Hello,

We equip bottling plants and need a layer palletizer for open crates of 24 soft drink bottles, so that nobody stacks them by hand. We expect to order twelve a year.

A crate is 450 x 300 mm and weighs 17 kg, and layers stack at 223 mm. Crates arrive lengthwise in single file on an overhead conveyor, its belt 2,990 mm above the floor, at up to 600 an hour. Seven make a layer of 900 x 1,050 mm, alternate layers reversed, and a load is seven layers high. Caps leak if a crate drops more than 50 mm.

The block pallets are 1,219 x 1,016 mm and 150 mm high. A lift truck brings them in stacks, of which the machine should hold at least five, and takes finished loads away. Heavier products will follow, so please rate it for 1,814 kg, pallet included.

The machine gets 8 x 8 m of floor and 5 m of headroom. Everything must come in through a door 3 m wide and 4 m high. The slab allows 9 tonnes, without load or cabinet. There is 480 V three-phase and air at 6 bar. The hall is indoors, but syrup gets spilled. Guards should follow ISO 13857, and platforms and stairs ISO 14122-3. Someone must be able to work safely under whatever is raised.

We build the control cabinet ourselves. For the rest we aim at USD 210,000 a machine, ex works.

We assume the usual machine builder's works: machining, fabrication, paint and assembly, with foundries, forges, moulders, gear cutters and catalogue suppliers to call on.

Regards,
Line Projects

The designer's answer:

**What a load asks of the machine**

Forty-nine crates at 17 kg and a 30 kg pallet make 863 kg. The rating of 1,814 kg is about twice that, and it sizes hoist and conveyors. A layer weighs 119 kg now and up to 255 kg at the rating, which sizes the apron that carries it. At 600 crates an hour there are 42 s for each layer.

**Bring the pallet up, or the crates down?**

A low-level machine leaves the pallet near the floor and carries each layer to it. Here the crates already arrive at 2,990 mm, so it would first need a crate lowerator of some 2 m, and then a layer carriage that travels for every layer. I form the layer at belt height and raise the pallet to it. The price is a hoist that holds the whole load, but it makes one long trip per pallet and then only steps down.

Pallets run straight through on three chain conveyors at 1,840 mm pitch: feed, hoist carriage and discharge. The feed and its dispenser stand under the forming deck. Behind the deck they would add about 1.8 m to a machine that is already 7.2 m long, and break the 8 m limit.

**Hoist: four chains, one motor**

The carriage with its conveyor is estimated at 540 kg, so the hoist must hold (1,814 + 540) x 9.81 = 23.1 kN. A double scissor lift starting at 10° would need a push of about 2 x 23.1 / tan 10° = 260 kN. A counterweight for the carriage and half the load would add about 1.45 t, too much beside the slab's limit. I hang the carriage on four size 80 chains instead, one near each corner. Each carries 5.8 kN and breaks at 55 kN.

One 15 kW servo drives a cross shaft through a 32:56 belt, and this drives two 30:1 worm gearboxes. The 21-tooth sprockets have a pitch radius of 85 mm:

- Force: 48 N m x 1.75 x 30 / 0.085 m = 29.6 kN before losses. If belt, worms and chains together reach 81 %, that leaves 24 kN.
- Speed: 3,000 / 1.75 / 30 = 57 rpm, or 0.51 m/s.
- Side shaft, 60 mm: 11.55 kN x 0.085 m = 982 N m, or 23 MPa in torsion.

The worm sets are of opposite hand, so the side shafts counter-rotate and all four inner chain runs rise together. The 200 N m brake sits on the cross shaft, where it still holds if the belt breaks. The load's torque there is at most 1,964 / 30 = 65 N m.

**The last few millimetres of lift**

The first layer is taken at 1,915 mm of lift, where it falls 43 mm from apron to pallet. The top buffers are met at 1,920 mm, and the pallet would touch the apron at 1,948 mm. An absolute encoder keeps the hoist within this range, and a separate final limit switch backs it up.

**Carriage**

It is a welded frame of S235 tube. With half the rated load at the middle of one 80 x 90 x 6 mm lift beam, and half the carriage's weight spread along it, the moment is 8.9 x 1.83 / 4 + 2.65 x 1.83 / 8 = 4.7 kN m. On a section modulus of 48 cm³ that gives about 100 MPa.

The outer end plates are notched to show the locating pins. Plain 20 mm webs on the inner faces carry the chain's pull past the notch. Eight track rollers run on four 40 mm square guide bars.

Fixed side guides would have to leave the pallet loose. Two air-driven rockers close from 1,086 mm to 1,018 mm instead, which leaves the pallet 1 mm a side while it is loaded.

**Pallet conveyors**

The pallet stands on three rows of blocks, so each conveyor has three duplex strands at 400 mm centres. At a friction of 0.2 on polyethylene strips, the rated load needs 0.2 x 17.8 kN x 0.053 m = 189 N m. The 2.2 kW gear motor gives 270 N m at the shaft.

The dispenser's fingers hold a stack of six. A 125 mm cylinder gives 6.7 kN at 5.5 bar, against 1.8 kN for six pallets.

**Making and stripping a layer**

The infeed belts run twice as fast as the metering belts before them, and so pull gaps between the crates. A lifting disc turns those that lie end on. A crate's diagonal is 541 mm, so the fences beside the disc stand 570 mm apart. Rollers gather a row, a pusher adds it to the layer, and a second pusher moves the finished layer 1.6 m onto the apron. Its blade lifts 200 mm and returns 12 mm above the caps of the next layer.

The apron is two stainless plates that part under the layer while three dams hold the crates. Taken as a plain beam over 1,310 mm, each 10 mm plate sags about 7 mm under half the heaviest layer and its own weight. A 6 mm plate would sag about 30 mm, nearly all of the 33 mm between apron and raised pallet. Table and apron are stainless because crates slide on them and would wear off paint.

Both halves are clamped to opposite runs of one toothed belt, so they open equally. Most short moves use air cylinders. The long strokes have 1.1 kW gear motors with brake and encoder.

**Built for twelve a year**

A cast shaft hanger would spread its pattern over 48 pieces a year. Laser-cut plate with tapped holes needs no pattern. The same reasoning makes the frames sawn tube and laser-cut plate, MIG welded, and the guards sheet or bought mesh. Shafts are sawn from C45 bar. Motors, gearboxes, bearings, chains, cylinders and linear guides are bought.

Welding distorts the beams that carry linear guides, so their seats are ground and drilled afterwards. The paired beams are then aligned on 3 mm shim packs through oversize holes.

**People around it**

The walkway lies at 2,560 mm, 430 mm below the crate belt. A landing at 3,060 mm stands beside the hoist drive and also carries a curved cover. The fenced operator's stand is on the lower deck and reaches 4,510 mm. On the landing it would reach 5,010 mm and hit the roof.

The top sprockets turn only 385 mm above the walkway, so each runs in a closed case with 5 mm of room round its shaft. For work in the well, four 40 mm pins slide under the raised carriage. At 5.8 kN and a lever of up to 65 mm, each sees 60 MPa, or 120 MPa if the carriage rests on only two.

**Cables, assembly and service**

Energy chains in troughs feed the carriage and the layer pusher. Other lines run in trays to a valve bank and a connector box with keyed sockets for the cabinet.

Tower, deck, walkway, wing, landing, stair and infeed are separate units that bolt together. The carriage goes into the tower from above, then the apron beams, the other conveyors, the forming deck's frame, the side shafts with their chains, and the drive. Chains are hung and levelled at their turnbuckles before the sprocket hoods close. The right hoods go on before the apron, the left ones after it. Pushers, dispenser fingers, guards, platform and infeed follow. Forming deck, apron beams, dam shelves, side shafts and sprocket cases unbolt, so the carriage can come out again.

**Check against the brief**

- **Load, 1,814 kg:** missed at the carriage's beam ends, otherwise to be tested. The hoist needs 23.1 of 24 kN, and the 24 rests on the assumed 81 % efficiency. The notched beam ends are the tightest spot in the carriage, at an estimated 179 MPa against a yield of 235. Lifting gear calls for 1.5 on yield, or 157 MPa, so the webs there must grow thicker; the size has to be worked out.
- **600 crates an hour:** to be tested. Seven crates at 2.8 s, three row strokes at 2.2 s and three runs along the rollers at 2.1 s make about 33 s of the 42 s, without acceleration.
- **Drop under 50 mm:** met at the first layer, with 43 mm. Later layers depend on where the servo stops, to be tested.
- **Pattern and load height:** met, 49 crates and 1,711 mm with the pallet.
- **Pallet stack:** met, six.
- **Floor and headroom:** met, 7.2 x 7.2 m, or 7.8 m wide with the dispenser door open, and 4.51 m high.
- **Door:** met. The tower comes in upright, 2.36 m wide and 3.35 m high. The landing comes in lying down, and the operator's stand is put up on site.
- **Mass under 9 t:** estimated at 6.65 t, and about 7.6 t with all fences and railings. To be weighed.
- **Supply:** met, 480 V and 5.5 bar after the regulator.
- **Syrup:** sealed bearings and stainless sliding surfaces serve this, but the row rollers and tail drums under the crates are not specified with seals yet and must be. To be tested.
- **ISO 13857:** missed at the discharge. There are openings under and beside the front light curtain, so that lane must be fenced. Mesh from the tower's front columns to the discharge conveyor, along both its sides and under its outer end must come with the machine, laid out by that standard.
- **ISO 14122-3:** missed in part. Railings are 1,100 mm high, but the gap between top rail and knee rail is 510 mm where 500 is allowed. The main stair rises at 49° and the short one to the landing at 50°, beyond the 45° of a stair proper. The railing at the curved cover has only its top rail, and the infeed lane is open. Rails must close that lane round the crates, and knee rail and toe board must run on past the cover, with no gap over 500 mm in any railing. Both stairs must come down to 45° or less, and the main one must lead down toward the front, beside the walkway: straight out, its run would grow from 2.09 to 2.43 m, and the machine to 8.1 m with the dispenser door open.
- **Work under what is raised:** not shown yet for the carriage. Its four lock pins stay below 157 MPa even if two carry it all, but the shelves and side girts that hold them have to be worked out. Missed at the dispenser: its lift has check valves but no lock pins, and its fingers have no lock, so the lift must be lowered and the stack taken out first. Pins must be added to carry the raised lift and to hold the fingers under the stack, their size to be worked out.
- **USD 210,000:** not costed; the parts list and the shop hours must be priced before release. Cut tube and plate without tooling, shared pieces and catalogue drives serve it.

One margin is thin by choice: the hoist's working stop lies 5 mm below its buffers. Another stays open. The belt clamps hold 2,350 N, and a drive peak of 2,200 N leaves only 150 N of that for the belt's preload. The preload must be worked out, and the clamps made longer or the motors' peak torque limited to suit.

The model that follows has none of the changes asked for above yet. All of them, from the webs to the stairs, hold up its release.

design.py (build123d, millimetres) builds the pieces and their assembly, and ends with product, the parts list, where each made piece names the folder of its shop programs. Its other words: bodies: what moves as one, the first standing still; joins: how the copies of a body hold; joints: a tree, each at 0 in the pose drawn; loops: pins that close a linkage; couples: gears, screws, belts and cables; cables: drawn only; order: each copy with the way it comes from, and how far; show: about six seconds of the product at work; stands: false if it is held, hung or bolted down; mounted: what a wall, door or bench holds; yearly: how many are made in a year; spec: the ratings, loads, sizes and flows of such a product; drives: what moves each axis; tools: tool points with their payload. Part 1 of 6:

FILE: design.py
"""High-level layer palletizer for bottle crates: servo chain hoist, three pallet conveyors, dispenser, forming deck and platform."""

import functools
import math
from collections import defaultdict, namedtuple

from build123d import *


# ---------------------------------------------------------------- sizes

Section = namedtuple("Section", "w h wall")
Chain = namedtuple("Chain", "pitch roller inner height width rows teeth")
Guided = namedtuple("Guided", "bore stroke width thick length screw")
Geared = namedtuple("Geared", "case depth d length shaft bolts screw plate")
Lead = namedtuple("Lead", "d finish")

# Tubes
COLUMN, LEG, SILL, BEAM = Section(200, 150, 8), Section(140, 100, 10), Section(100, 150, 6), Section(100, 100, 8)
GIRT, STUB, APRON_BEAM, REAR_RAIL = Section(50, 100, 6), Section(80, 80, 5), Section(80, 80, 8), Section(40, 80, 5)
LIFT_BEAM, STRINGER, CARRIAGE_BRACE, HIGH_GIRT = Section(80, 90, 6), Section(50, 90, 5), Section(60, 60, 4), Section(40, 100, 6)
STAND_LEG, STAND_FOOT, STAND_RAIL, BRACE = Section(70, 70, 4), Section(60, 60, 5), Section(70, 50, 5), Section(50, 50, 5)
TRACK, DECK_BEAM, RAIL_BEAM, RAM_BEAM = Section(70, 40, 5), Section(80, 120, 6), Section(80, 40, 6), Section(100, 60, 6)
SKIRT, FENCE_POST, BELT_BED, CRATE_GUIDE = Section(30, 100, 3), Section(60, 60, 3), Section(60, 40, 3), Section(30, 30, 3)
JOIST, POST, RAILING, STAIR, STIFFENER = Section(50, 80, 4), Section(75, 75, 4), Section(40, 40, 3), Section(50, 150, 4), Section(40, 80, 3)

# Load: the 48 x 40 inch block pallet, and crates of 24 bottles
PALLET_W, PALLET_L, PALLET_H, PALLET_BOARD = 1016, 1219, 150, 19
CRATE_L, CRATE_W, CRATE_FLOOR, BOTTLE_PITCH, CAP_H, LAYER_PITCH, LAYERS = 450, 300, 5, 69, 17, 223, 7
CRATE_H, BOTTLE_D, LABEL_Z = 96, 65, (52, 132)
LAYER_W, LAYER_L = 2 * CRATE_L, CRATE_L + 2 * CRATE_W
LOAD_Y, LOAD_SHIFT, LOAD_RUN = -785, (-35, 75), 43

# Tower
COLUMN_X, TOWER_DEPTH, TOWER_TOP, COLUMN_FOOT = 1050, 2300, 3340, 370
INNER_X, OUTER_X = COLUMN_X - COLUMN.w / 2, COLUMN_X + COLUMN.w / 2
REAR_Y = TOWER_DEPTH - COLUMN.h
SIDE_SPAN, GIRT_X = REAR_Y - COLUMN.h, OUTER_X - GIRT.w / 2
FOOT_T, CAP_T, PLATE_T, SHELF_T, HANGER_T, BLOCK_T, SHEET_T = 15, 12, 10, 12, 20, 20, 3
SKIRT_X, SKIRT_Z = 1090, 225  # leaves slots under 180 high below the side sills
CLEAT, CLEAT_L, CLEAT_BOLTS, BOLTING_PITCH = Section(50, 50, 6), 80, ((-20, 30), (20, 30)), 140  # joins the units that are shipped apart
HEADER_T, HEADER_Z, SILL_TOP, GIRT_TOP = 20, 2770, 550, 2360
PANEL_X, PANEL_Y, PANEL_DEPTH, PANEL_Z, PANEL_H = 605, 30, 255, 1235, 1500
REAR_FACE, REAR_RAIL_Z, REAR_GUARD_LAP = REAR_Y + 10, 1410, 24
BASE_X, CHEEK_END, CHEEK_TOP, CHAIN_KEEPER_X, STRAP_X = 580, 618, 620, 890, 640
HOOD_OUT, HOOD_W, HOOD_TOP, HOOD_KNEE, HOOD_FOOT, HOOD_FLANGE = 90, 725, 3255, 2585, 2360, 50
MESH_W, MESH_H, MESH_Z, COVER_Z, COVER_H, COVER_W = 720, 1836, 1388, 470, 2850, {-1: 330, 1: 200}
HOOP_X, HOOP_OUT, HOOP_Z, HOOP_H, HOOP_PIPE = 988, 145, 595, 1220, 48.3

# Pallet conveyors: ANSI 80-2 strands, driven through an ANSI 60 chain
CHAIN_TOP, STRAND_X, HOIST_Y, CONVEYOR_PITCH = 880, 400, 1215, 1840
STRAND = Chain(25.4, 15.88, 15.9, 24, 63, (-14.65, 14.65), 13)  # 63 over its pins, 66 over the connecting link
DRIVE_CHAIN = Chain(19.05, 11.91, 12.7, 18, 22, (0,), 13)
STRAND_CENTRES, DRIVE_CENTRES = 64.5 * STRAND.pitch, 45.5 * DRIVE_CHAIN.pitch
BED_TOP, RAIL_T, RAIL_L, RAIL_TOP, STRIP_T, TRACK_L = 730, 6, 1820, 868, 20, 1490
RAIL_W = TRACK.w + 2 * RAIL_T
FILLER_T, FILLER_Z, FILLER_L, TIE_Y, FEED_TIE_Y, TIE_T = 5, 867, 1790, (-700, 700), (-875, 700), 8
GUIDE_X, GUIDE_BRACKET_Y, DRIVE_X, DRIVE_Z = 520, 560, -138, 545
GUIDE, AISLE_GUIDE, GUIDE_MITRE, GUIDE_BOLT = Section(80, 80, 6), Section(50, 80, 6), 60, 30
KEY_W, KEY_H, KEY_L, KEYSEAT_DEPTH, KEY_RUN = 8, 7, 45, 4, 75  # DIN 6885; each key is laid in beside its sprocket and slid under it
SET_SCREW_L = 10  # over each key
KEYS = ((-STRAND_X, 1), (0, 1), (STRAND_X, -1), (DRIVE_X + 12, -1))  # where each sits, and the side that it comes from
FOOT_L, FOOT_BAR_L, NUT_BAR_W = 370, 195, 30
TAKE_UP, LONG_TAKE_UP = (-12, 12), (-4, 30)  # how far an idler moves, slacker and tighter; 25.4 takes two links out of a strand
TAKE_UP_BLOCK, JACK_GAP, JACK_RISE = 30, 4, 7
STAND_X, STAND_Y, STAND_KNEE, BRACE_Z, BEARER_Y, MOTOR_TUBE_Y = 495, (-670, 430), 165, 420, (-680, 220), -40
GUIDE_L, CONVEYOR_SHAFT_L, WHISKER = RAIL_L - 10, 2 * (STRAND_X + BLOCK_T) + RAIL_W + 76, (245, -1440)
EYE_SLOT_Y, FLARE_ANGLE, FLARE_OUT = -650, 25, 50
FLARE_L = FLARE_OUT / math.tan(math.radians(FLARE_ANGLE))

# Hoist: ANSI 80 chains at the four corners
LIFT_CHAIN = Chain(25.4, 15.88, 15.9, 24, 29, (0,), 21)
SHAFT_X, SHAFT_Z, SIDE_SHAFT_D, SHAFT_D = 1000, 2945, 60, 30
SHAFT_FRONT, SHAFT_REAR = -338, 2148
LIFT_CENTRES, LIFT_Y, HOIST_TRAVEL, WORM_RATIO = 93.5 * LIFT_CHAIN.pitch, 830, 1920, 30
WORK_LIFT = HOIST_TRAVEL - 5  # the first layer is taken short of the top buffers, which then have 28 of stroke before the pallet meets the apron
ADJUSTER_Z, ADJUSTER_L, ADJUSTER_D, ADJUSTER_THREAD, CHAIN_PIN = 635, 11 * LIFT_CHAIN.pitch, 30, 28, 7.92
HANGER_Y, IDLER_GAP, SLEEVE_D, SOCKET_BOLTS, ADJUSTER_NUT = 914, 44, 70, 100, 46
CLAMP_BUSH_D, LIFT_HUB_L = 90, 36
FORK_END = ADJUSTER_NUT / 2 + 0.3
CARRIAGE_X, CARRIAGE_TOP, BUFFER_X, BUFFER_Y, BUFFER_H = 870, BED_TOP - PLATE_T, 685, 900, 65
LOCATOR_X, LOCATOR_D, LOCATOR_L, LOCATOR_TOP, PIN_HOLDER_H, BEAM_END_X = 808, 25, 530, 880, 105, (748, 900)
NOTCH_W, NOTCH_KNEE, NOTCH_ANGLE, NOTCH_R = 40, 50, 25, 10
BEAM_WEB_X, BEAM_WEB_T, BOLT_RELIEF_D, SENSOR_PAD_T = 680, 20, 14, 15
BAR, BAR_X, BAR_Y, ROLLER_D, END_ROLLER_Z, LIFT_BEAM_X = 40, 912, 725, 47, 600, 780  # carriage guides
CROSS_Y, CROSS_Z, COUPLING_X, BRACKET_X = -180, 3080, 727, (-520, 180, 520)
GEARBOX_FRONT, GEARBOX_TOP, BRACKET_W, WEB_T = 300, 290, 360, 15
WORM_D, WORM_WHEEL_D = 53, 216
SERVO_X, SERVO_Y, SERVO_Z, SERVO_SIZE, SERVO_PILOT, SERVO_BOLTS = -10, -240, 3198, 180, 130, 146
BELT_X, BRAKE_X, SERVO_PULLEY, SHAFT_PULLEY, JACK_Z = 52, 104, 80, 141, 3010
GUARD_W, GUARD_H, GUARD_OUT, GUARD_FLANGE = 185, 266, 260, 48

# A pan and a hood make a case round each top lift sprocket. Its places are measured from the shaft's axis at the hanger's face
CHAIN_ROOM, NIP_ROOM, SHAFT_ROOM, LAP_ROOM = 7, 4, 5, 2  # slots that keep fingers out, ISO 13857
PAN_W, PAN_KNEE, PAN_END, PAN_SLANT, PAN_SCREWS = 200, 120, 155, 60, 100
PAN_TILT, PAN_DROP, PAN_ASIDE, PAN_AHEAD = 20, 125, 400, 600  # a rear pan's way in
CASE_LAP, CASE_FLANGE, CASE_BOLT_RISE, CASE_BOLTS, CASE_SEAM = 70, 142, 128, 140, 0.3
SWING_IN, SWING_DOWN, SWING_ANGLE = 600, 58, 30  # the arc on which a hood passes between chain and top beam

# Pallet centring: a rocker on each side of the carriage. Its places are measured outward and up from its pivot
PIVOT_X, PIVOT_Z, PIVOT_Y, ROCKER_Y, PIVOT_BRACKET, PIVOT_BRACKET_X = 700, 785, LIFT_Y - 45, 727, Section(65, 100, 6), (560, 780)
ROCK_BAR, CENTRING_RAIL, LEVER_PIN, CLEVIS_SPAN = (-50, 90), (-140, 195), (-45, 215), 250
CENTRING_PIPE, CENTRING_L, RAIL_ARM_Y, JOURNAL_L = 33.7, 1060, 420, 60  # at full stroke the two rails stand a pallet's width apart
CENTRING_Y, CENTRING_BORE, CENTRING_STROKE, CENTRING_HEAD, CLEVIS_PIN, CLEVIS_W, BUSH_D = 1415, 40, 40, 54, 12, 26, 16  # ISO 15552, ISO 8140
PALLET_EYE_Y, EYE_STRUT_TOP = 587, (162, 40)

# Apron, dams and forming deck
DECK_Z, APRON_T, APRON_EDGE, APRON_W, APRON_L, APRON_STROKE = 2990, 10, 15, 520, 1400, 700
GUIDE_H, BLOCK_HOLES, RAIL_INSET, BELT_INSET = 40, 35, 50, 30  # size 25 profile rail
ROLLER_TOP, APRON_Z = DECK_Z + 2, DECK_Z - 2  # crates step down from the rollers to the table, and from the table to the apron
APRON_BEAM_TOP, APRON_BEAM_Y = APRON_Z - APRON_T - GUIDE_H, 665
SKIM, SHIM_T = 0.5, 3  # each rail's beam is ground flat on top, and aligned on a pack of shims
APRON_UNDER = APRON_BEAM_TOP + SKIM - APRON_BEAM.h
SEAT_TOP, SEAT_X, SEAT_W, SEAT_BOLT_X, RAMP_X, STIFFENER_X = APRON_UNDER - BLOCK_T - SHIM_T, BAR_X + BAR / 2, 200, 990, 475, 540
DECK_X, DECK_TOP, DECK_FRONT, DECK_REAR, DECK_POST_Y = 720, DECK_Z - SHEET_T, 1925, 4850, (2450, 3200, 4700)
TABLE_REAR, LANE_Y, LAYER_STROKE, ROW_STROKE = 3450, 3710, 1600, 660
WAIT_Y = HOIST_Y + LAYER_STROKE
PUSHER_Y, RAM_Y, RAM_FACE, RAIL_BEAM_Y, BLADE_Z, BLADE, BRIDGE_Z = 3400, 4920, 3985, 1550, 3025, 90, 3365
RAIL_BEAM_L, RAM_BEAM_L, PACKER_Y, SHOE_Y = {-1: 1980, 1: 1880}, 1115, (1995, 2690, 3200), 3290
BLOCK_PITCH, STRIKER_L, STRIKER_T, STRIKER_OUT, SLIDE_BUFFER, SLIDE_BUFFER_Z, STOP_GAP = 110, 170, 15, 37, 30, 18, 2
RAIL_END, RAIL_PITCH = STRIKER_L / 2 + SLIDE_BUFFER, 60  # from the middle of a slide at either end of its stroke to the rail's end; the rail's standard hole pitch
STOP_REACH, STOP_SCREWS = RAIL_END + STOP_GAP + BLOCK_T / 2, (-12, 5, 22)
APRON_BEAM_L = 2 * (APRON_STROKE + 2 * STOP_REACH) + BLOCK_T
PULLEY_R, BELT_T, BELT_W, BELT_RISE, MOTOR_FACE, IDLER_END = 38, 4, 32, 70, -40, 20
CONVEYOR_GEAR, DECK_GEAR = Geared(160, 180, 176, 300, 30, 100, "M10x35", 15), Geared(144, 160, 156, 250, 25, 80, "M10x25", PLATE_T)  # IEC frames 90 and 80
CLAMP_W, CLAMP_L, CLAMP_H, CLAMP_SCREWS, PULLEY_ROOM, APRON_PULLEY_X, HIGH_CLAMP_X = 56, 200, 20, (-75, -25, 25, 75), 170, 815, -50
APRON_CENTRES = APRON_PULLEY_X + APRON_STROKE + STOP_REACH + PULLEY_ROOM
ROW_ROLLER_D, ROW_ROLLERS, ROW_PITCH, ROW_FIRST, ROW_Y, ROW_L = 60, 12, 95, -415, 3462, 548
ROW_CENTRES, ROW_SQUEEZE, PRESSURE_W, PRESSURE_H, PRESSURE_L = 1190, 0.4, 50, 30, 1030
LIMITER_D, LIMITER_FLANGE = 14, 2
DRUM_D, INFEED_X, METER_X, INFEED_CENTRES, INFEED_W, INFEED_BELT_Y, INFEED_LOW, TURNER_X = 138, 840, 2310, 1280, 380, 115, 2815, 1250
INFEED_START, INFEED_END, INFEED_TOP, INFEED_LEG_X, CRATE_EYE_X = DECK_X + DECK_BEAM.w / 2, METER_X + INFEED_CENTRES + 115, 3070, (2500, 3400), (1620, 2215)
FUNNEL = ((INFEED_START + 5, 234), (980, 287), (1560, 287))  # the turner's fences: x, and how far from the lane's middle
INFEED_TIE_X, TURNER_H, TABLE_JOIST_Y, DECK_BRACE_Y, RAM_RAIL_X, RAM_RAIL_Y = ((1500, 1950), INFEED_LEG_X), 105, (1960, 2420, 2880, 3340), (4380, 4700), -60, 4048
LOW_POST, HIGH_POST, RAM_SHOE_TOP = BELT_RISE - PULLEY_R - (BELT_T + CLAMP_H) / 2, BELT_RISE + PULLEY_R + (BELT_T - CLAMP_H) / 2, DECK_TOP + GUIDE_H + PLATE_T
DAM_L, DAM_FACE_H, DAM_FACE_T, DAM_DROP, DAM_SPARE = LAYER_W - 40, 100, 10, 106, 12
DAM_SHELF_L, ROW_BAR_LEAD, NEXT_CRATE_X = 538, 55, 2950
LAYER_DROP, SHOWN_DESCENT, CRATE_RUN = DECK_Z - CHAIN_TOP - PALLET_H - WORK_LIFT, 4 * LAYER_PITCH, NEXT_CRATE_X - TURNER_X

# Dispenser and hoist locks
STACK_Z, STACK_COUNT, WALL_Z, WALL_T = 1060, 6, (1400, 2300), 4
FINGER_X, REST_X, REST_Y, ROD_PLATE_TOP, ROD_BOLTS = 750, 525, 250, 36, 76
LOCK_X, LOCK_Y, LOCK_L, LOCK_D, LOCK_RISE, LOCK_ASIDE, LOCK_GUIDE_X = 880, 400, 220, 40, 45, 100, (885, 995)
PAD_GAP, TINE_ROOM = 10, 40  # the lift stops with 40 of room over the tines and 43 under them
FINGER_Z = STACK_Z + PALLET_H - 2 * PALLET_BOARD - PLATE_T - ROD_PLATE_TOP

# The dispenser's front, behind the well: gate, stripper and the lift's two decks, which stand LIFT_OUT up
GATE_X, GATE_Z, GATE_RAIL_Z, GATE_Y = 720, 1233, 1335, REAR_FACE + REAR_RAIL.w / 2
STRIPPER_BLOCK, STRIPPER_BLOCK_X, STRIPPER_BOLT_X, SPACER_L = 80, (215, 313, 530), (413, 637), IDLER_GAP / 2
LIFT_DECK, LIFT_DECK_Y, LIFT_OUT, BACK_STOP_REACH = Section(270, 120, 3), (-560, 640), 160, 60
DISPENSER_Z = CHAIN_TOP - PAD_GAP - LIFT_DECK.wall - INFEED_W - PLATE_T - FOOT_T

# Guided air cylinders at 5.5 bar
AIR_BAR, CYLINDER_NOSE = 5.5, 28
SHORT_AIR, TURNER_AIR = Guided(50, 100, 148, 64, 144, "M8x75"), Guided(50, 30, 148, 64, 74, "M8x75")
BLADE_AIR, LIFT_AIR = Guided(80, 200, 202, 90, 256, "M10x100"), Guided(125, 200, 290, 146, 270, "M12x160")
LOCK_AIR = Guided(32, 75, 112, 48, 112, "M6x70")
POP_UP_L, POP_UP_W = 150, 66
PALLET_STOP_Y, CRATE_STOP_X = -(PALLET_L + POP_UP_W + 1) / 2, TURNER_X - (CRATE_L + POP_UP_W) / 2
STACK_LIFT = CHAIN_TOP - PAD_GAP + LIFT_AIR.stroke - STACK_Z  # how far the dispenser raises the stack off the fingers

# Platform
WALK_X, WALK_W, WALK_Z, WALK_Y, TREAD_T = 1250, 1040, 2560, (-570, 4400), 5
LANDING_Z, LANDING_Y, LANDING_POST_Y, LANDING_POST_IN = 3060, (-1700, -400), (-1675, -752), 60
WALK_POST_Y, WALK_JOISTS, WING_X, WING_Y, WING_POST_Y, RAILING_H, TOE_H = (1350, 4200), 8, 3650, 1525, (1780, 4200), 1060, 100
SPLICE_BOLTS, WING_BOLTS = 120, (200, 900, 1700, 2500)
RAILINGS = {"Short railing": 1260, "End railing": 940, "Stub railing": 370}
RAILING_PITCH = RAILINGS["Short railing"] + 95  # ISO 14122-3 allows gaps of 75 to 120
KNEE_Z, KNEE_ANGLE, STEP_ANGLE, STAIR_RISERS, STAIR_GOING = 2240, 58, 50, 11, 200
STEP_FOOT, STEP_BASE_W, STEP_BASE_L, STEP_TIE_H = WALK_Z + PLATE_T, 140, 680, 90
STAIR_POSTS, STAIR_W, STAIR_RAIL_L, STAIR_RAILS = (120, 1000, 1880), WALK_W - 2 * CLEAT.wall, 2900, (600, 1100)
CURVED_COVER, CURVED_R, CURVED_W, CURVED_T, CURVED_START = (1692, -1050), 418, 300, 2, 30  # its angles run from the foot of its hoops outward and up
CURVED_SCREWS, CURVED_HOOPS, HOOP_FOOT, HANDLE_ANGLE, HANDLE_SPAN = (52, 110, 168), 280, 130, 56, 128

# Fences round the dispenser and between the operator's stand and the top deck; they are put up on site
FENCE_PITCH, NARROW_PITCH, FENCE_GAP, FENCE_H, MESH_T = MESH_W + 5, 560, 100, 1950, 4
FENCE_X, FENCE_Y, STAND_CORNER = OUTER_X - FENCE_POST.w / 2, TOWER_DEPTH - 50, (WALK_X + WALK_W + 45, WING_Y + FENCE_POST.w / 2)
NARROW_W, PANEL_SCREWS, PANEL_EDGE, SLOT_PLAY = MESH_W - FENCE_PITCH + NARROW_PITCH, 1200, 15, 4
DOOR_HINGE, DOOR_HINGE_Y, DOOR_STILE = (-338, 20), (-450, 450), 30
INTERLOCK_SCREWS, INTERLOCK_GRIP = 96, 20

# Controls
BOX_X, BOX_Z, BOX_SIZE, BOX_DEPTH, CONDUIT_PITCH, CONDUIT_Y = 1060, 465, 160, 98, 70, -50
STATION_X, STATION_Z, STATION_H, RISER_Y, HUB_L, HUB_DEPTH = 1097, 1197, 210, -35, 30, 20
STATION_HUB = (0, HUB_DEPTH - HUB_L - STATION_H / 2, -RISER_Y)
CURTAIN_Z, LOAD_EYE_Z, PALLET_EYE_Z, DISCONNECT_Z, SERVICE_Z, SENSOR_HOLES = 1345, 2500, 1010, 1350, 1550, 34
CURTAIN_FIELD, REAR_FIELD, REAR_CURTAIN_Z, MUTING_Z, TAB_REACH, CONNECTOR_H = 750, 1500, 1050, 1290, 60, 380
TOP_EYE = (640, HOIST_Y - 482, 2900)  # looks along the first row of caps, under the apron

# Cables and hoses
SERVO_POWER, SERVO_FEEDBACK, TWIN_HOSE = Lead(18, "orange rubber"), Lead(9, "orange rubber"), Lead(10, "blue plastic")
MOTOR_LEAD, MULTICORE, THIN_LEAD, SENSOR_LEAD = Lead(11, "black rubber"), Lead(12, "grey rubber"), Lead(8, "black rubber"), Lead(5, "black rubber")
EARTH_LEAD, THIN_HOSE, MAINS, CARRIER = Lead(7, "green plastic"), Lead(8, "black plastic"), Lead(22, "black rubber"), Lead(32, "black plastic")
CARRIER_R, CARRIER_REACH, HOIST_TROUGH, PUSHER_TROUGH, TROUGH_Y = 100, 212, Section(260, 50, 3), Section(60, 50, 3), (1630, 3400)
SERVICE_Y, SERVICE_W, SERVICE_H, SERVICE_PITCH = sum(DECK_POST_Y[:2]) / 2, 860, 420, 275
TRAY, RISER, TRAY_X, TRAY_Y, FIRST_LANE, LANES_W = Section(120, 50, 3), Section(180, 60, 3), -610, (450, 2440), 332, 132
LOOM_X, LOOM_LOW, LOOM_HIGH, UNDER_JOISTS, UNDER_DRIVES = -783, 365, 2850, 2925, 2780
CURTAIN_HOLE_X, CURTAIN_HOLE_Z, SENSOR_LEAD_Y, BRAKE_LEAD_Y, POWER_Y = 1025, 745, 110, 45, 85
BRAKE_HOLE_X, MAINS_Y, MAINS_EXIT_Z = 440, 50, 605
CAP_HOLE_X, EXIT_X, EXIT_Z, BOX_HOLE_Z, SMALL_HOLE, BOX_HOLE, BIG_HOLE = 1080, 1055, 425, 500, 20, 50, 70

# ISO metric threads: pitch, clearance hole, hexagon across flats, head height, nut height
THREADS = {4: (0.7, 4.5, 7, 2.8, 3.2), 5: (0.8, 5.5, 8, 3.5, 4.7), 6: (1, 6.6, 10, 4, 5.2), 8: (1.25, 9, 13, 5.3, 6.8), 10: (1.5, 11, 16, 6.4, 8.4),
           12: (1.75, 13.5, 18, 7.5, 10.8), 14: (2, 16, 21, 8.8, 12.8), 16: (2, 17.5, 24, 10, 14.8), 20: (2.5, 22, 30, 12.5, 18)}

STEEL, SHAFT_STEEL, STAINLESS, POLYETHYLENE, ALUMINIUM, IRON = "mild steel S235", "steel C45", "stainless steel 304", "HDPE", "aluminium 6061-T6", "cast iron"
GREY, YELLOW, BLACK, PALE, TEAL = "#808184 paint", "#f4cc14 paint", "#141516 paint", "#aab2b2 paint", "#1d4f58 paint"
WHITE, BRIGHT, ZINC, DARK = "#f2f4f2 paint", "steel", "zinc steel", "blackened steel"

X, Y, Z = Vector(1, 0, 0), Vector(0, 1, 0), Vector(0, 0, 1)
SIDES = (-1, 1)
HAND = {-1: "left", 1: "right"}
CUT = Mode.SUBTRACT


def pitch_radius(chain):
    return round(chain.pitch / 2 / math.sin(math.pi / chain.teeth))


AXLE_Z = CHAIN_TOP - STRAND.height / 2 - pitch_radius(STRAND)
KEY_TOP, KEYSEATS = SHAFT_D / 2 - KEYSEAT_DEPTH + KEY_H, sorted(CONVEYOR_SHAFT_L / 2 + x + way * KEY_RUN / 2 for x, way in KEYS)
RUN_X = SHAFT_X - pitch_radius(LIFT_CHAIN)
IDLER_Z = SHAFT_Z - LIFT_CENTRES
CASE_HALF, CASE_DEPTH = pitch_radius(LIFT_CHAIN) + LIFT_CHAIN.height / 2 + CHAIN_ROOM, PAN_END + SHEET_T / 2 + LAP_ROOM  # inside the hood
CASE_SKIRT, CASE_SLOT, CASE_RELIEF = SHAFT_Z - SEAT_TOP - LAP_ROOM, SIDE_SHAFT_D + 2 * SHAFT_ROOM, 1.5 * SHEET_T
JOIST_SPAN, WALK_EDGES = WALK_W - 2 * JOIST.w, (WALK_X + JOIST.w / 2, WALK_X + WALK_W - JOIST.w / 2)
WING_JOIST_Y = [WING_Y + JOIST.w / 2 + k * (WALK_W - JOIST.w) / 2 for k in range(4)] + [LANE_Y + end * (INFEED_W / 2 + RAIL_T + BRACE.h / 2) for end in SIDES] + [WALK_Y[1] - JOIST.w / 2]
WALK_UNDER, LANDING_UNDER = WALK_Z - TREAD_T - JOIST.h, LANDING_Z - TREAD_T - JOIST.h
STAIR_RISE = WALK_Z / STAIR_RISERS
STAIR_ANGLE, STAIR_HEAD = math.degrees(math.atan2(STAIR_RISE, STAIR_GOING)), WALK_Z - 120
STEP_HEAD = LANDING_Z - GIRT.h / 2 / math.cos(math.radians(STEP_ANGLE))
PULLEY_TURN = math.degrees(1 / PULLEY_R)
PUSHER_RAIL_X = DECK_X + DECK_BEAM.w / 2 - RAIL_INSET
RAIL_BEAM_TOP = DECK_TOP + SHIM_T + PLATE_T + RAIL_BEAM.h - SKIM
SHOE_TOP = RAIL_BEAM_TOP + GUIDE_H + PLATE_T
CHEEK_X = PUSHER_RAIL_X - 90

# ---------------------------------------------------------------- features that pieces share

Drilling = namedtuple("Drilling", "at along d depth kind")
PIECES, MAKERS, HOLES = {}, {}, defaultdict(list)


def piece(**facts):
    """Enters a piece in the parts list, and gives it the holes of the fasteners that the layout sets in it."""
    def enter(function):
        folder = function.__name__.removeprefix("make_")
        name = folder.replace("_", " ").capitalize()

        @functools.cache
        @functools.wraps(function)
        def make():
            return drilled(function(), HOLES[name])

        make.piece = name
        PIECES[name], MAKERS[name] = facts if "bought" in facts else {"folder": folder, **facts}, make
        return make
    return enter


def made(finish=GREY, material=STEEL):
    return piece(material=material, finish=finish)


def bought(name, grams, finish=ZINC, material="steel", **facts):
    return piece(bought=name, grams=grams, finish=finish, material=material, **facts)


def drilled(blank, holes):
    stock = getattr(blank, "stock", {})
    part = blank
    if holes:
        with BuildPart() as built:
            add(blank)
            for hole in holes:
                plane = Plane(hole.at, z_dir=hole.along)
                if stock.get("form") == "plate" and abs(hole.along.Z) > 0.99:
                    disc(hole.d, 0, stock["t"], (hole.at.X, hole.at.Y), mode=CUT)
                elif stock.get("form") == "rolled":
                    disc(hole.d, -1, stock["t"] + 1, plane=plane, mode=CUT)
                else:
                    disc(hole.d, 0, hole.depth, plane=plane, mode=CUT)
                    if hole.kind == "tapped" and stock and "wall" not in stock.get("section", {}):
                        pitch = THREADS[hole.d][0]
                        disc(hole.d - pitch, 0, hole.depth + 2 * pitch, plane=plane, mode=CUT)
                if hole.kind == "countersunk":
                    head = 2.24 * int(hole.d)
                    with Locations(plane):
                        Cone(head / 2, 0, head / 2, align=(Align.CENTER, Align.CENTER, Align.MIN), mode=CUT)
        part = built.part
    part.stock, part.holes = stock, holes
    return part


def block(x0, x1, y0, y1, z0, z1, radius=0, mode=Mode.ADD, plane=Plane.XY):
    with BuildSketch(plane.offset(z0), mode=Mode.PRIVATE) as outline:
        with Locations(((x0 + x1) / 2, (y0 + y1) / 2)):
            RectangleRounded(abs(x1 - x0), abs(y1 - y0), radius) if radius else Rectangle(abs(x1 - x0), abs(y1 - y0))
    extrude(outline.sketch, z1 - z0, mode=mode)


def disc(d, z0, z1, *centres, mode=Mode.ADD, plane=Plane.XY):
    with BuildSketch(plane.offset(z0), mode=Mode.PRIVATE) as outline:
        with Locations(*centres or [(0, 0)]):
            Circle(d / 2)
    extrude(outline.sketch, z1 - z0, mode=mode)


def grid(across, along=0, centre=(0, 0)):
    """Two or four points, evenly about a centre."""
    return sorted({(centre[0] + i * across / 2, centre[1] + k * along / 2) for i in SIDES for k in SIDES})


def corners(x0, x1, y0, y1):
    return [(x0, y0), (x1, y0), (x1, y1), (x0, y1)]


def centred(w, h):
    return corners(-w / 2, w / 2, -h / 2, h / 2)


def plate(t, outline, radius=0, holes=(), windows=()):
    """Flat plate on z = 0. outline: corners, or a diameter; holes: (x, y, d); windows: (x, y, w, h, corner radius)."""
    with BuildPart() as part:
        with BuildSketch() as flat:
            if isinstance(outline, list):
                Polygon(*outline, align=None)
            else:
                Circle(outline / 2)
            if radius:
                fillet(flat.vertices(), radius)
            for x, y, d in holes:
                with Locations((x, y)):
                    Circle(d / 2, mode=CUT)
            for x, y, w, h, r in windows:
                with Locations((x, y)):
                    RectangleRounded(w, h, r, mode=CUT)
        extrude(amount=t, dir=Z)
    part.part.stock = {"form": "plate", "t": t, "flat": flat.face()}
    return part.part


def tube(section, length, bevels=(0, 0), ground=False):
    """Hollow section along z from 0; the bevels tilt its ends about x. A ground one is skimmed flat on its +y face, to seat a guide rail."""
    w, h, wall = section
    radius, spare = 1.5 * wall, h * any(bevels)
    with BuildPart() as part:
        with BuildSketch(Plane.XY.offset(-spare)):
            RectangleRounded(w, h, radius)
            RectangleRounded(w - 2 * wall, h - 2 * wall, radius - wall, mode=CUT)
        extrude(amount=length + 2 * spare)
        if spare:
            for z, bevel, keep in zip((0, length), bevels, (Keep.TOP, Keep.BOTTOM)):
                split(bisect_by=Plane((0, 0, z), z_dir=(0, -math.tan(math.radians(bevel)), 1)), keep=keep)
        if ground:
            block(-w, w, h / 2 - SKIM, h, 0, length, mode=CUT)
    part.part.stock = {"form": "section", "section": {"type": "box", "w": w, "h": h, "wall": wall, "r": radius}, "length": length, "bevels": bevels}
    return part.part


def angle(w, h, wall, length, mitre=0):
    """The mitre cuts the leg w back at the far end."""
    with BuildPart() as part:
        with BuildSketch():
            Polygon((0, 0), (w, 0), (w, wall), (wall, wall), (wall, h), (0, h), align=None)
        extrude(amount=length)
        if mitre:
            split(bisect_by=Plane((0, 0, length), z_dir=(math.tan(math.radians(mitre)), 0, 1)), keep=Keep.BOTTOM)
    part.part.stock = {"form": "section", "section": {"type": "angle", "w": w, "h": h, "wall": wall}, "length": length, "mitre": -mitre}
    return part.part


def channel(section, length):
    """Its back lies on y = 0, and it opens toward y."""
    w, h, wall = section
    with BuildPart() as part:
        block(-w / 2, w / 2, 0, h, 0, length)
        block(wall - w / 2, w / 2 - wall, wall, h, 0, length, mode=CUT)
    part.part.stock = {"form": "section", "section": {"type": "channel", "w": w, "h": h, "wall": wall}, "length": length}
    return part.part


def bar(w, h, length):
    with BuildPart() as part:
        block(-w / 2, w / 2, -h / 2, h / 2, 0, length)
    part.part.stock = {"form": "section", "section": {"type": "rect", "w": w, "h": h}, "length": length}
    return part.part


def rod(d, length, wall=0):
    with BuildPart() as part:
        disc(d, 0, length)
        if wall:
            disc(d - 2 * wall, 0, length, mode=CUT)
    part.part.stock = {"form": "section", "section": {"type": "tube", "d": d, "wall": wall} if wall else {"type": "round", "d": d}, "length": length}
    return part.part


def nosed_pin(d, length, tip, nose):
    """Turned pin on z = 0 whose last `nose` tapers to the diameter `tip`."""
    with BuildPart() as part:
        with BuildSketch(Plane.XZ):
            Polygon((0, 0), (d / 2, 0), (d / 2, length - nose), (tip / 2, length), (0, length), align=None)
        revolve(axis=Axis.Z)
    part.part.stock = {"form": "pin", "d": d, "length": length, "tip": tip, "nose": nose}
    return part.part


def folded(t, profile, width, window=None):
    """Sheet bent along y. profile: the (x, z) corners of its middle plane; the inside radius is one thickness."""
    with BuildPart() as part:
        with BuildLine(Plane.XZ) as middle:
            FilletPolyline(*profile, radius=1.5 * t)
        (x0, z0), (x1, z1) = profile[:2]
        with BuildSketch(Plane((x0, 0, z0), x_dir=Y, z_dir=(x1 - x0, 0, z1 - z0))):
            Rectangle(width, t)
        sweep(path=middle.wire())
        if window:
            block(*window, mode=CUT)
    part.part.stock = {"form": "folded", "t": t, "profile": profile, "width": width}
    return part.part


def rolled(t, radius, degrees, width, foot=0):
    """Sheet rolled about y to the outside `radius`, from its lowest line toward -x; a straight foot runs the other way."""
    with BuildPart() as part:
        with BuildSketch(Plane.YZ):
            with Locations((0, t / 2 - radius)):
                Rectangle(width, t)
        revolve(axis=Axis.Y, revolution_arc=degrees)
        if foot:
            block(0, foot, -width / 2, width / 2, -radius, t - radius)
    part.part.stock = {"form": "rolled", "t": t, "radius": radius, "degrees": degrees, "width": width, "foot": foot, "section": {"wall": t}}
    return part.part


def bent_pipe(d, wall, radius, path):
    with BuildPart() as part:
        with BuildLine() as middle:
            FilletPolyline(*path, radius=radius)
        with BuildSketch(Plane(path[0], x_dir=Z, z_dir=Vector(path[1]) - Vector(path[0]))):
            Circle(d / 2)
            Circle(d / 2 - wall, mode=CUT)
        sweep(path=middle.wire())
    part.part.stock = {"form": "pipe", "d": d, "wall": wall, "radius": radius, "path": path}
    return part.part


def sprocket(chain, bore, hub=0, hub_length=0, keyed=False):
    """ANSI sprocket about z, its chain centred on z = 0; the link plates ride on its shoulders."""
    radius = pitch_radius(chain)
    with BuildPart() as part:
        disc(2 * radius - chain.height, -chain.width / 2, chain.width / 2)
        for row in chain.rows:
            with BuildSketch(Plane.XY.offset(row)):
                Circle(radius + 0.2 * chain.pitch)
                with PolarLocations(radius + 0.1 * chain.roller, chain.teeth):
                    Circle(0.6 * chain.roller, mode=CUT)
            extrude(amount=0.45 * chain.inner, both=True)
        if hub:
            disc(hub, 0, chain.width / 2 + hub_length)
        shaft_bore(bore, keyed)
    return part.part


def shaft_bore(d, keyed=False):
    disc(d, -600, 600, mode=CUT)
    if keyed:
        block(-4, 4, 0, d / 2 + 3.3, -600, 600, mode=CUT)  # DIN 6885 keyway, 8 wide


def roller_chain(chain, centres, ends=None):
    """Chain round a sprocket at the origin and another along x; an open one has the pins of its connecting links at `ends` of its lower run."""
    radius, half = pitch_radius(chain), chain.height / 2
    links = round(2 * centres / chain.pitch) + chain.teeth
    with BuildSketch() as course:
        with Locations((centres / 2, 0)):
            SlotCenterToCenter(centres, 2 * radius)
    pitch_line = course.wire()
    first = pitch_line.param_at_point((ends[0], -radius, 0)) if ends else 0
    with BuildSketch() as rollers:
        with Locations(*[pitch_line @ ((first + k / links) % 1) for k in range(links)]):
            Circle(chain.roller / 2)
        with Locations((0, 0), (centres, 0)):
            Circle(radius + 0.22 * chain.pitch, mode=CUT)
        if ends:
            Polygon(*corners(ends[0] - half, ends[1] + half, -2 * radius, 0), align=None, mode=CUT)
            with Locations(*[(x, -radius) for x in ends]):
                Circle(CHAIN_PIN / 2)
    with BuildSketch() as plates:
        add(band(radius - half, chain.height, centres))
        if ends:
            Polygon(*corners(ends[0] + half, ends[1] - half, -2 * radius, 0), align=None, mode=CUT)
    faces = [-chain.width / 2, *[row + side * chain.inner / 2 for row in chain.rows for side in SIDES], chain.width / 2]
    with BuildPart() as part:
        for z0, z1 in zip(faces[::2], faces[1::2]):
            extrude(Pos(0, 0, z0) * plates.sketch, z1 - z0)
        add([Solid.extrude(Pos(0, 0, z) * roller, Z * chain.inner) for z in faces[1:-1:2] for roller in rollers.faces()], clean=False)
    return part.part


def band(radius, t, centres):
    with BuildSketch(mode=Mode.PRIVATE) as ring:
        with Locations((centres / 2, 0)):
            SlotCenterToCenter(centres, 2 * (radius + t))
            SlotCenterToCenter(centres, 2 * radius, mode=CUT)
    return ring.sketch


def belt(centres, radius=PULLEY_R, t=BELT_T, width=BELT_W):
    with BuildPart() as part:
        extrude(band(radius, t, centres), width / 2, both=True)
    return part.part


def pulley(d, width, bore, hub=0, keyed=False):
    with BuildPart() as part:
        disc(d, -width / 2 - 1, width / 2 + 1)
        for side in SIDES:
            disc(d + 6, side * (width / 2 + 1), side * (width / 2 + 3))
        if hub:
            disc(hub, 0, 35)
        shaft_bore(bore, keyed)
    return part.part


def sleeve(d, bore, z0, z1):
    with BuildPart() as part:
        disc(d, z0, z1)
        shaft_bore(bore)
        chamfer(part.edges().filter_by(GeomType.CIRCLE), 0.5)
    return part.part


def grommet(hole):
    with BuildPart() as part:
        disc(hole + 0.5, -6, 0)
        disc(hole + 8, 0, 3)
        shaft_bore(hole - 6)
        chamfer(part.edges().group_by(Axis.Z)[0], 0.8)
    return part.part


def rail_section(play=0):
    """Size 25 guide rail, with a ball groove in each flank."""
    with BuildSketch(Plane.YZ, mode=Mode.PRIVATE) as section:
        Polygon(*corners(-11.5 - play, 11.5 + play, 0, 22 + play), align=None)
        with Locations(*grid(23 + 2 * play, centre=(0, 13))):
            Rectangle(4, 4, rotation=45, mode=CUT)
    return section.sketch


def profile_rail(stroke):
    """Along x, on z = 0."""
    with BuildPart() as part:
        extrude(rail_section(), stroke + 2 * RAIL_END)
        disc(11, 13, 22, *rail_screws(stroke), mode=CUT)
    return part.part


def rail_screws(stroke):
    gaps = int((stroke + 2 * RAIL_END - RAIL_PITCH / 2) // RAIL_PITCH)
    return [(RAIL_END + stroke / 2 + (k - gaps / 2) * RAIL_PITCH, 0) for k in range(gaps + 1)]


def hexagon(across_flats, z0, z1):
    with BuildSketch(Plane.XY.offset(z0), mode=Mode.PRIVATE) as outline:
        RegularPolygon(across_flats / 2, 6, major_radius=False, rotation=30)
    extrude(outline.sketch, z1 - z0)


def mesh(w, h):
    """Welded wire mesh with slots 20 wide, in a flat rim."""
    with BuildSketch(mode=Mode.PRIVATE) as wires:
        Rectangle(w, h)
        with GridLocations(24, 340, int((w - 70) // 24), 5):
            Rectangle(20, 336, mode=CUT)
    extrude(wires.sketch, MESH_T)


def screw_slots(d, t, centres):
    """Slots along y take up the scatter between screws that stand far apart."""
    with BuildSketch(mode=Mode.PRIVATE) as slots:
        with Locations(*centres):
            SlotCenterToCenter(SLOT_PLAY, THREADS[d][1], rotation=90)
    extrude(slots.sketch, t, mode=CUT)


def panel_slots(w):
    screw_slots(5, MESH_T, grid(w - 2 * PANEL_EDGE, PANEL_SCREWS))


def cylinder_body(size):
    """Guided cylinder that pushes along z; drawn in, the face of its end plate lies on z = 0."""
    with BuildPart() as part:
        block(-size.width / 2, size.width / 2, -size.thick / 2, size.thick / 2, -CYLINDER_NOSE - size.length, -CYLINDER_NOSE, 4)
        disc(0.3 * size.bore + 6.1, -CYLINDER_NOSE - size.length + 4, 0, (0, 0), *grid(0.76 * size.width), mode=CUT)
    return part.part


def cylinder_rods(size):
    with BuildPart() as part:
        block(-size.width / 2 + 1, size.width / 2 - 1, -size.thick / 2 + 2, size.thick / 2 - 2, -16, 0, 4)
        disc(0.3 * size.bore + 6, -CYLINDER_NOSE - size.length + 4, -16, (0, 0), *grid(0.76 * size.width))
    return part.part


def motor_plug(size):
    return size.case / 2 + 100, 0, -size.depth - 50


def gear_motor(size):
    """Right-angle gear motor: mounting face on z = 0, motor along x, with cooling ribs, fan cowl, terminal box and keyed M23 plug."""
    half, (plug_x, _, plug_end) = size.case / 2, motor_plug(size)
    barrel = Plane((half, 0, -size.depth / 2), x_dir=Y, z_dir=X)
    with BuildPart() as part:
        block(-half, half, -half, half, 20 - size.depth, 0, 18)
        disc(90, 14 - size.depth, 20 - size.depth)
        disc(size.d, 0, 15, plane=barrel)
        with BuildSketch(barrel.offset(15)):
            Circle(size.d / 2 - 9)
            with PolarLocations(size.d / 2 - 6, 20):
                Rectangle(10, 4)
        extrude(amount=size.length - 95)
        disc(size.d, size.length - 80, size.length, plane=barrel)
        block(plug_x - 45, plug_x + 45, -38, 38, plug_end + 20, 25 - size.depth, 8)
        disc(26, plug_end, plug_end + 20, (plug_x, 0))
        disc(size.shaft + 0.1, -100, 0, mode=CUT)
    return part.part


def gear_motor_shaft(size):
    with BuildPart() as part:
        disc(size.shaft, -100, 75)
        chamfer(part.edges().sort_by(Axis.Z)[-1], 1)
        block(-4, 4, 0, size.shaft / 2 + 3, 25, 70)  # DIN 6885 key, 8 wide
    return part.part

def worm_gearbox(side):
    """Hollow-shaft gearbox about z, which points forward from the column's face; its worm enters from the machine's middle."""
    worm = Plane((0, CROSS_Z - SHAFT_Z, -CROSS_Y), x_dir=Y, z_dir=X * side)
    with BuildPart() as part:
        with BuildSketch(Plane.XY.offset(75)) as outline:
            Polygon(*corners(-135, 135, -135, GEARBOX_TOP - 30), align=None)
            fillet(outline.vertices().group_by(Axis.Y)[0], 110)
        extrude(amount=GEARBOX_FRONT - 85)
        fillet(part.faces().sort_by(Axis.Z)[-1].edges(), 14)
        block(-160, 160, GEARBOX_TOP - 32, GEARBOX_TOP, 75, GEARBOX_FRONT)
        block(-145, 145, -125, -100, 85, 200, 6)
        disc(236, GEARBOX_FRONT - 12, GEARBOX_FRONT - 2)
        disc(170, GEARBOX_FRONT - 2, GEARBOX_FRONT + 4)
        with BuildSketch(Plane.XY.offset(GEARBOX_FRONT - 2)):
            with PolarLocations(102, 6, 30):
                RegularPolygon(9, 6)
        extrude(amount=6)
        for rib in (150, 178, 206):
            block(-141, 141, rib, rib + 10, 95, GEARBOX_FRONT, 4)
        block(-95, 95, GEARBOX_TOP - 20, GEARBOX_TOP + 55, GEARBOX_FRONT, GEARBOX_FRONT + 16)
        for notch in SIDES:
            block(notch * 40, notch * 68, GEARBOX_TOP + 32, GEARBOX_TOP + 60, GEARBOX_FRONT, GEARBOX_FRONT + 16, mode=CUT)
        disc(110, -148, 148, plane=worm)
        disc(SHAFT_D + 0.1, -148, 120, plane=worm, mode=CUT)
        disc(WORM_D + 6, -62, 62, plane=worm, mode=CUT)
        disc(WORM_WHEEL_D + 8, -CROSS_Y - 26, 26 - CROSS_Y, mode=CUT)
        shaft_bore(85.1)
    return part.part


def screw(style, d, length):
    """Hexagon bolt, socket cap, button head, countersunk or set screw, its shank toward -z."""
    with BuildPart() as part:
        disc(d, -length, 0)
        top = {"Bolt": THREADS[d][3], "Cap screw": d, "Button screw": 0.55 * d}.get(style, 0)
        if style == "Bolt":
            with BuildSketch():
                RegularPolygon(THREADS[d][2] / 2, 6, major_radius=False)
            extrude(amount=top)
            return part.part
        if style == "Cap screw":
            disc({5: 8.5}.get(d, THREADS[d][2]), 0, top)
        elif style == "Button screw":
            Cone(0.875 * d, 0.42 * d, top, align=(Align.CENTER, Align.CENTER, Align.MIN))
        elif style == "Flat screw":
            Cone(d / 2, 1.12 * d, 0.62 * d, align=(Align.CENTER, Align.CENTER, Align.MAX))
        with BuildSketch(Plane.XY.offset(top)):
            RegularPolygon({"Cap screw": 0.4, "Set screw": 0.25}.get(style, 0.33) * d, 6, major_radius=False)
        extrude(amount=-0.4 * d, mode=CUT)
    return part.part


def nut(d, thin=False):
    """Nylon-insert lock nut, or thin nut."""
    with BuildPart() as part:
        with BuildSketch():
            RegularPolygon(THREADS[d][2] / 2, 6, major_radius=False)
            Circle(d / 2, mode=CUT)
        extrude(amount=d / 2 if thin else THREADS[d][4])
        if not thin:
            disc(0.87 * THREADS[d][2], THREADS[d][4], THREADS[d][4] + {4: 1.8}.get(d, 0.3 * d))
            shaft_bore(d)
    return part.part


def dowel(d, length):
    with BuildPart() as part:
        disc(d, 0, length)
        chamfer(part.edges().filter_by(GeomType.CIRCLE), d / 10)
    return part.part


# ---------------------------------------------------------------- tower


@made()
def make_tower_foot():
    return plate(FOOT_T, centred(220, 270), 10, holes=[(x, y, 18) for x, y in grid(160, 210)])  # for M16 floor anchors


@made()
def make_tower_leg():
    return tube(LEG, COLUMN_FOOT - CAP_T - FOOT_T)


@made()
def make_leg_gusset():
    return plate(CAP_T, [(0, 0), (75, 0), (75, 20), (15, 285), (0, 285)])


@made()
def make_column_base():
    return plate(CAP_T, centred(COLUMN.w, COLUMN.h), 1.5 * COLUMN.wall, holes=[(0, 0, 40)])


@made()
def make_left_column():
    return tube(COLUMN, TOWER_TOP - COLUMN_FOOT)


@made()
def make_right_column():
    return tube(COLUMN, TOWER_TOP - COLUMN_FOOT)


@made()
def make_rear_column():
    return tube(COLUMN, TOWER_TOP - COLUMN_FOOT)


@made()
def make_cross_sill():
    return tube(SILL, 2 * INNER_X)


@made()
def make_base_beam():
    return tube(BEAM, TOWER_DEPTH - COLUMN.h - SILL.w)


@made()
def make_side_sill():
    return tube(GIRT, SIDE_SPAN)


@made()
def make_side_girt():
    return tube(HIGH_GIRT, SIDE_SPAN)


@made("black plastic", POLYETHYLENE)
def make_rub_strip():
    return bar(80, RAIL_T, HIGH_GIRT.h)  # keeps a swaying lift chain off the girt


@made()
def make_skirt_rail():
    return tube(SKIRT, REAR_Y - LEG.h)


@made()
def make_shaft_sleeve():
    return rod(SLEEVE_D, COLUMN.h, 3)  # keeps the cables in the column off the side shaft


@made()
def make_top_beam():
    return tube(BEAM, SIDE_SPAN)


@made()
def make_header_beam():
    return tube(BEAM, 2 * INNER_X)


@made()
def make_header_plate():
    return plate(HEADER_T, corners(-INNER_X, INNER_X, 0, TOWER_TOP - HEADER_Z))


@made()
def make_stub():
    return tube(STUB, OUTER_X - HIGH_GIRT.w - LOCK_X)


@made()
def make_seat_stub():
    return tube(STUB, OUTER_X - HIGH_GIRT.w - SEAT_X)


@made()
def make_apron_seat():
    return plate(BLOCK_T, corners(SEAT_X - SEAT_BOLT_X, OUTER_X - HIGH_GIRT.w - SEAT_BOLT_X, -SEAT_W / 2, SEAT_W / 2))


@made("stainless steel", STAINLESS)
def make_apron_shim():
    return plate(SHIM_T, centred(110, SEAT_W), 5)  # a pack of leaves, drawn as one


@made()
def make_apron_foot():
    return plate(BLOCK_T, [(-190, -45), (-55, -SEAT_W / 2), (55, -SEAT_W / 2), (55, SEAT_W / 2), (-55, SEAT_W / 2), (-190, 45)], 8)


@made(BLACK)
def make_pallet_ramp():
    return plate(CAP_T, [(0, 0), (60, -104), (72, -104), (72, 0)])  # leads a pallet that stands up to 75 short of its stops in between the apron beams


@made(BRIGHT)
def make_guide_bar():
    return bar(BAR, BAR, SEAT_TOP - SILL_TOP + STUB.h)  # bright bar, kept greased


@made(YELLOW)
def make_cross_tube():
    return tube(STIFFENER, 2 * STIFFENER_X)  # stiffens the front apron beam; a second fends the truck's forks off the pallet feed's drive


@made(BLACK)
def make_apron_beam():
    return tube(APRON_BEAM, APRON_BEAM_L, ground=True)


@made()
def make_column_nut_plate():
    return plate(HANGER_T, [(-25, -125), (125, -125), (125, 125), (-25, 125), (-25, 40), (40, 40), (40, -40), (-25, -40)], 8)


@made()
def make_shaft_hanger():
    return plate(HANGER_T, corners(-100, OUTER_X - SHAFT_X, SEAT_TOP - SHAFT_Z, TOWER_TOP - BEAM.h - SHAFT_Z), holes=[(0, 0, SIDE_SHAFT_D + 6)])


@made()
def make_idler_cheek():
    """Bridges from the side sill to the post on the base beam; a notch shows the chain where it passes under the idler."""
    inner, outer, low, top = CHEEK_END - SHAFT_X, OUTER_X - GIRT.w - SHAFT_X, SILL_TOP - BEAM.h - IDLER_Z, CHEEK_TOP - IDLER_Z
    under = [(inner, top - 38), (inner + 115, low), (-105, low), (-46, -24), (-40, -24), (-40, low), (outer, low)]
    return plate(PLATE_T, under + [(outer, 170), (-36, 170), (-88, top + 14), (-108, top), (inner, top)], holes=[(0, 0, 21)])


@made()
def make_cheek_post():
    return plate(BLOCK_T, corners(-42, 42, 0, CHEEK_TOP - SILL_TOP))


@made()
def make_socket_seat():
    return plate(PLATE_T, centred(SOCKET_BOLTS + 40, IDLER_GAP + 2 * PLATE_T), holes=[(0, 0, 40)])


@made(ZINC)
def make_pin_socket():
    return plate(PLATE_T, centred(SOCKET_BOLTS + 40, 56), 6, holes=[(0, 0, 27)])  # bolted tight while its pin is in it


@made()
def make_buffer_bracket():
    """Stands off the idler cheek, and reaches up in front of the carriage's beam."""
    top = CARRIAGE_TOP - BUFFER_H - CAP_T - CHEEK_TOP
    return plate(CAP_T, [(0, -85), (14, -85), (62, 0), (62, top), (14, top), (14, -6), (0, -6)])


@made()
def make_top_stop():
    return bar(50, 50, APRON_UNDER - BLOCK_T - CARRIAGE_TOP - HOIST_TRAVEL - BUFFER_H)


@made()
def make_buffer_plate():
    return plate(CAP_T, corners(-65, 53, -27, 27), 4)


@made()
def make_inner_panel():
    return plate(SHEET_T, corners(0, INNER_X - PANEL_X, 0, PANEL_H))  # longer than the brake, so its return is welded on


@made()
def make_panel_return():
    return plate(SHEET_T, corners(0, PANEL_DEPTH, 0, PANEL_H))


@made()
def make_panel_rib():
    return plate(SHEET_T, [(0, 0), (INNER_X - PANEL_X - SHEET_T, 0), (INNER_X - PANEL_X - SHEET_T, 95), (40, PANEL_DEPTH), (0, PANEL_DEPTH)])


@made()
def make_rear_header():
    return tube(BEAM, 2 * INNER_X)


@made()
def make_rear_rail():
    return tube(REAR_RAIL, 2 * INNER_X)


@made(YELLOW)
def make_magazine_gate():
    return tube(HIGH_GIRT, 2 * GATE_X)


@made(YELLOW)
def make_gate_rail():
    return tube(RAILING, 2 * GATE_X)


@made(YELLOW)
def make_gate_upright():
    return tube(RAILING, REAR_RAIL_Z - REAR_RAIL.h / 2 - GATE_Z + HIGH_GIRT.h / 2 + 10)


@made(ZINC)
def make_stripper_bar():
    return plate(PLATE_T, centred(2 * GATE_X - 20, HIGH_GIRT.w), 5)


@made(ZINC)
def make_spacer():
    return rod(20, SPACER_L, 4)  # sets the stripper's height; two more part each pair of idler cheeks, and keep a slack chain in the idler's teeth


@made("black plastic", POLYETHYLENE)
def make_stripper_block():
    return bar(STRIPPER_BLOCK, HIGH_GIRT.w, STRIPPER_BLOCK)


@made(BLACK)
def make_rear_guard():
    return plate(SHEET_T, corners(10 - INNER_X, INNER_X - 10, 0, 1390), 5)


@made()
def make_gearbox_shelf():
    return plate(BLOCK_T, corners(-BRACKET_W / 2, BRACKET_W / 2, -GEARBOX_FRONT, 0))


@made()
def make_shelf_gusset():
    return plate(CAP_T, [(0, 0), (GEARBOX_FRONT - HANGER_T, 0), (GEARBOX_FRONT - HANGER_T, 50), (0, 85)])


@made()
def make_shelf_lip():
    return plate(HANGER_T, corners(-BRACKET_W / 2, BRACKET_W / 2, 0, 50))


@made()
def make_jack_block():
    return plate(BLOCK_T, corners(-55, 55, -60, 0))


@made(YELLOW)
def make_curtain_hoop():
    return bent_pipe(HOOP_PIPE, 3.2, 95, [(0, 0), (HOOP_OUT, 0), (HOOP_OUT, HOOP_H), (0, HOOP_H)])


def hood_outline():
    return [(0, 0), (HOOD_OUT, HOOD_KNEE - HOOD_FOOT), (HOOD_OUT, HOOD_TOP - HOOD_FOOT), (0, HOOD_TOP - HOOD_FOOT)]


@made()
def make_apron_hood():
    return folded(SHEET_T, [(0, -HOOD_FLANGE), *hood_outline(), (0, HOOD_TOP - HOOD_FOOT + HOOD_FLANGE)], HOOD_W)


@made()
def make_hood_end():
    return plate(SHEET_T, hood_outline())


@made()
def make_front_chain_cover():
    return plate(SHEET_T, corners(-COVER_W[-1], 0, 0, COVER_H), 5)


@made()
def make_rear_chain_cover():
    """Cable and hose pass in a notch, so the cover comes off without them."""
    w, notch = COVER_W[1], GIRT_TOP + 75 - COVER_Z
    return plate(SHEET_T, [(0, 0), (w, 0), (w, notch), (w - 50, notch), (w - 50, notch + 80), (w, notch + 80), (w, COVER_H), (0, COVER_H)], 5)


@bought("welded mesh guard panel 720 x 1836, slots 20 wide", 11500, BLACK)
def make_mesh_panel():
    with BuildPart() as part:
        mesh(MESH_W, MESH_H)
        panel_slots(MESH_W)
    return part.part


# ---------------------------------------------------------------- fences

GUARD_DOOR = "hinged mesh guard door 720 x 1836 in its frame, slots 20 wide, with a stop at 90 degrees"


@bought("welded mesh guard panel 555 x 1836, slots 20 wide", 9200, BLACK)
def make_narrow_mesh_panel():
    with BuildPart() as part:
        mesh(NARROW_W, MESH_H)
        panel_slots(NARROW_W)
    return part.part


@made(YELLOW)
def make_fence_post():
    return tube(FENCE_POST, FENCE_H)


@made(YELLOW)
def make_stand_post():
    return tube(FENCE_POST, FENCE_H)


@made(YELLOW)
def make_station_plate():
    return plate(RAIL_T, centred(100, STATION_H + 10), 5)


def door_hinge_plane():
    return Plane((DOOR_HINGE[0], 0, DOOR_HINGE[1]), x_dir=X, z_dir=Y)


@bought(GUARD_DOOR, 5000, YELLOW)
def make_door_frame():
    with BuildPart() as part:
        block(-MESH_W / 2, MESH_W / 2, -MESH_H / 2, MESH_H / 2, 0, MESH_T)
        block(DOOR_STILE - MESH_W / 2, MESH_W / 2 - DOOR_STILE, DOOR_STILE - MESH_H / 2, MESH_H / 2 - DOOR_STILE, 0, MESH_T, mode=CUT)
        panel_slots(MESH_W)
        for y in DOOR_HINGE_Y:
            block(DOOR_HINGE[0] - 7, DOOR_HINGE[0] + 7, y - 40, y, 0, DOOR_HINGE[1])
            disc(20, y - 40, y, plane=door_hinge_plane())
            disc(10.2, y - 40, y, plane=door_hinge_plane(), mode=CUT)
    return part.part


@bought(GUARD_DOOR, 14000, BLACK)
def make_door_leaf():
    """Its handle closes on the interlock."""
    w, h = MESH_W / 2 - DOOR_STILE - 5, MESH_H / 2 - DOOR_STILE - 5
    with BuildPart() as part:
        block(-w, w, -h, h, 0, 20)
        block(20 - w, w - 20, 20 - h, h - 20, 0, 20, mode=CUT)
        mesh(2 * w, 2 * h)
        for y in DOOR_HINGE_Y:
            block(DOOR_HINGE[0], 20 - w, y, y + 40, 14, 26)
            disc(20, y, y + 40, plane=door_hinge_plane())
            disc(10, y - 40, y, plane=door_hinge_plane())
        block(w - 20, w, -35, 35, 20, 40)
        block(w - 50, MESH_W / 2, -35, 35, MESH_T + 30, 40, 6)
    return part.part


@bought("coded safety interlock 24 V with magnetic guard locking", 450, "#c8202a plastic", "PBT-GF30")
def make_door_interlock():
    with BuildPart() as part:
        block(-DOOR_STILE / 2, DOOR_STILE / 2, -60, 60, 0, 30, 3)
        disc(10, INTERLOCK_GRIP, 30, *grid(0, INTERLOCK_SCREWS), mode=CUT)
    return part.part


# ---------------------------------------------------------------- hoist drive

SERVO = "AC servo motor 480 V 15 kW, 48 N m at 3000 rpm, with absolute encoder and thermal protector"
# Both worms turn the same way above their wheels, so the two sets are of opposite hand: the side shafts counter-rotate and all four inner chain runs rise together
GEARBOX = {side: f"worm gearbox reducer 30:1, {HAND[side]}-hand worm and wheel, 135 centres, hollow output 60 with shrink disc" for side in SIDES}
BRAKE = "spring-set disc brake 200 N m, 24 V release, with clamp hub"
BIG_BEARING, SMALL_BEARING = "flange ball bearing unit UCF212, sealed, with clamp collar", "flange ball bearing unit UCFL206, sealed, with clamp collar"
LIFT_IDLER = "idler sprocket ANSI 80, 21 teeth, on a sealed ball bearing"
BIG_BOLTS, SMALL_BOLTS = 143, 117  # UCF212 takes M16, UCFL206 takes M14


@made(BRIGHT, SHAFT_STEEL)
def make_side_shaft():
    return rod(SIDE_SHAFT_D, SHAFT_REAR - SHAFT_FRONT)  # ground shafting, h6, kept oiled


@made(BLACK, SHAFT_STEEL)
def make_cross_shaft():
    return rod(SHAFT_D, 2 * COUPLING_X - 10)
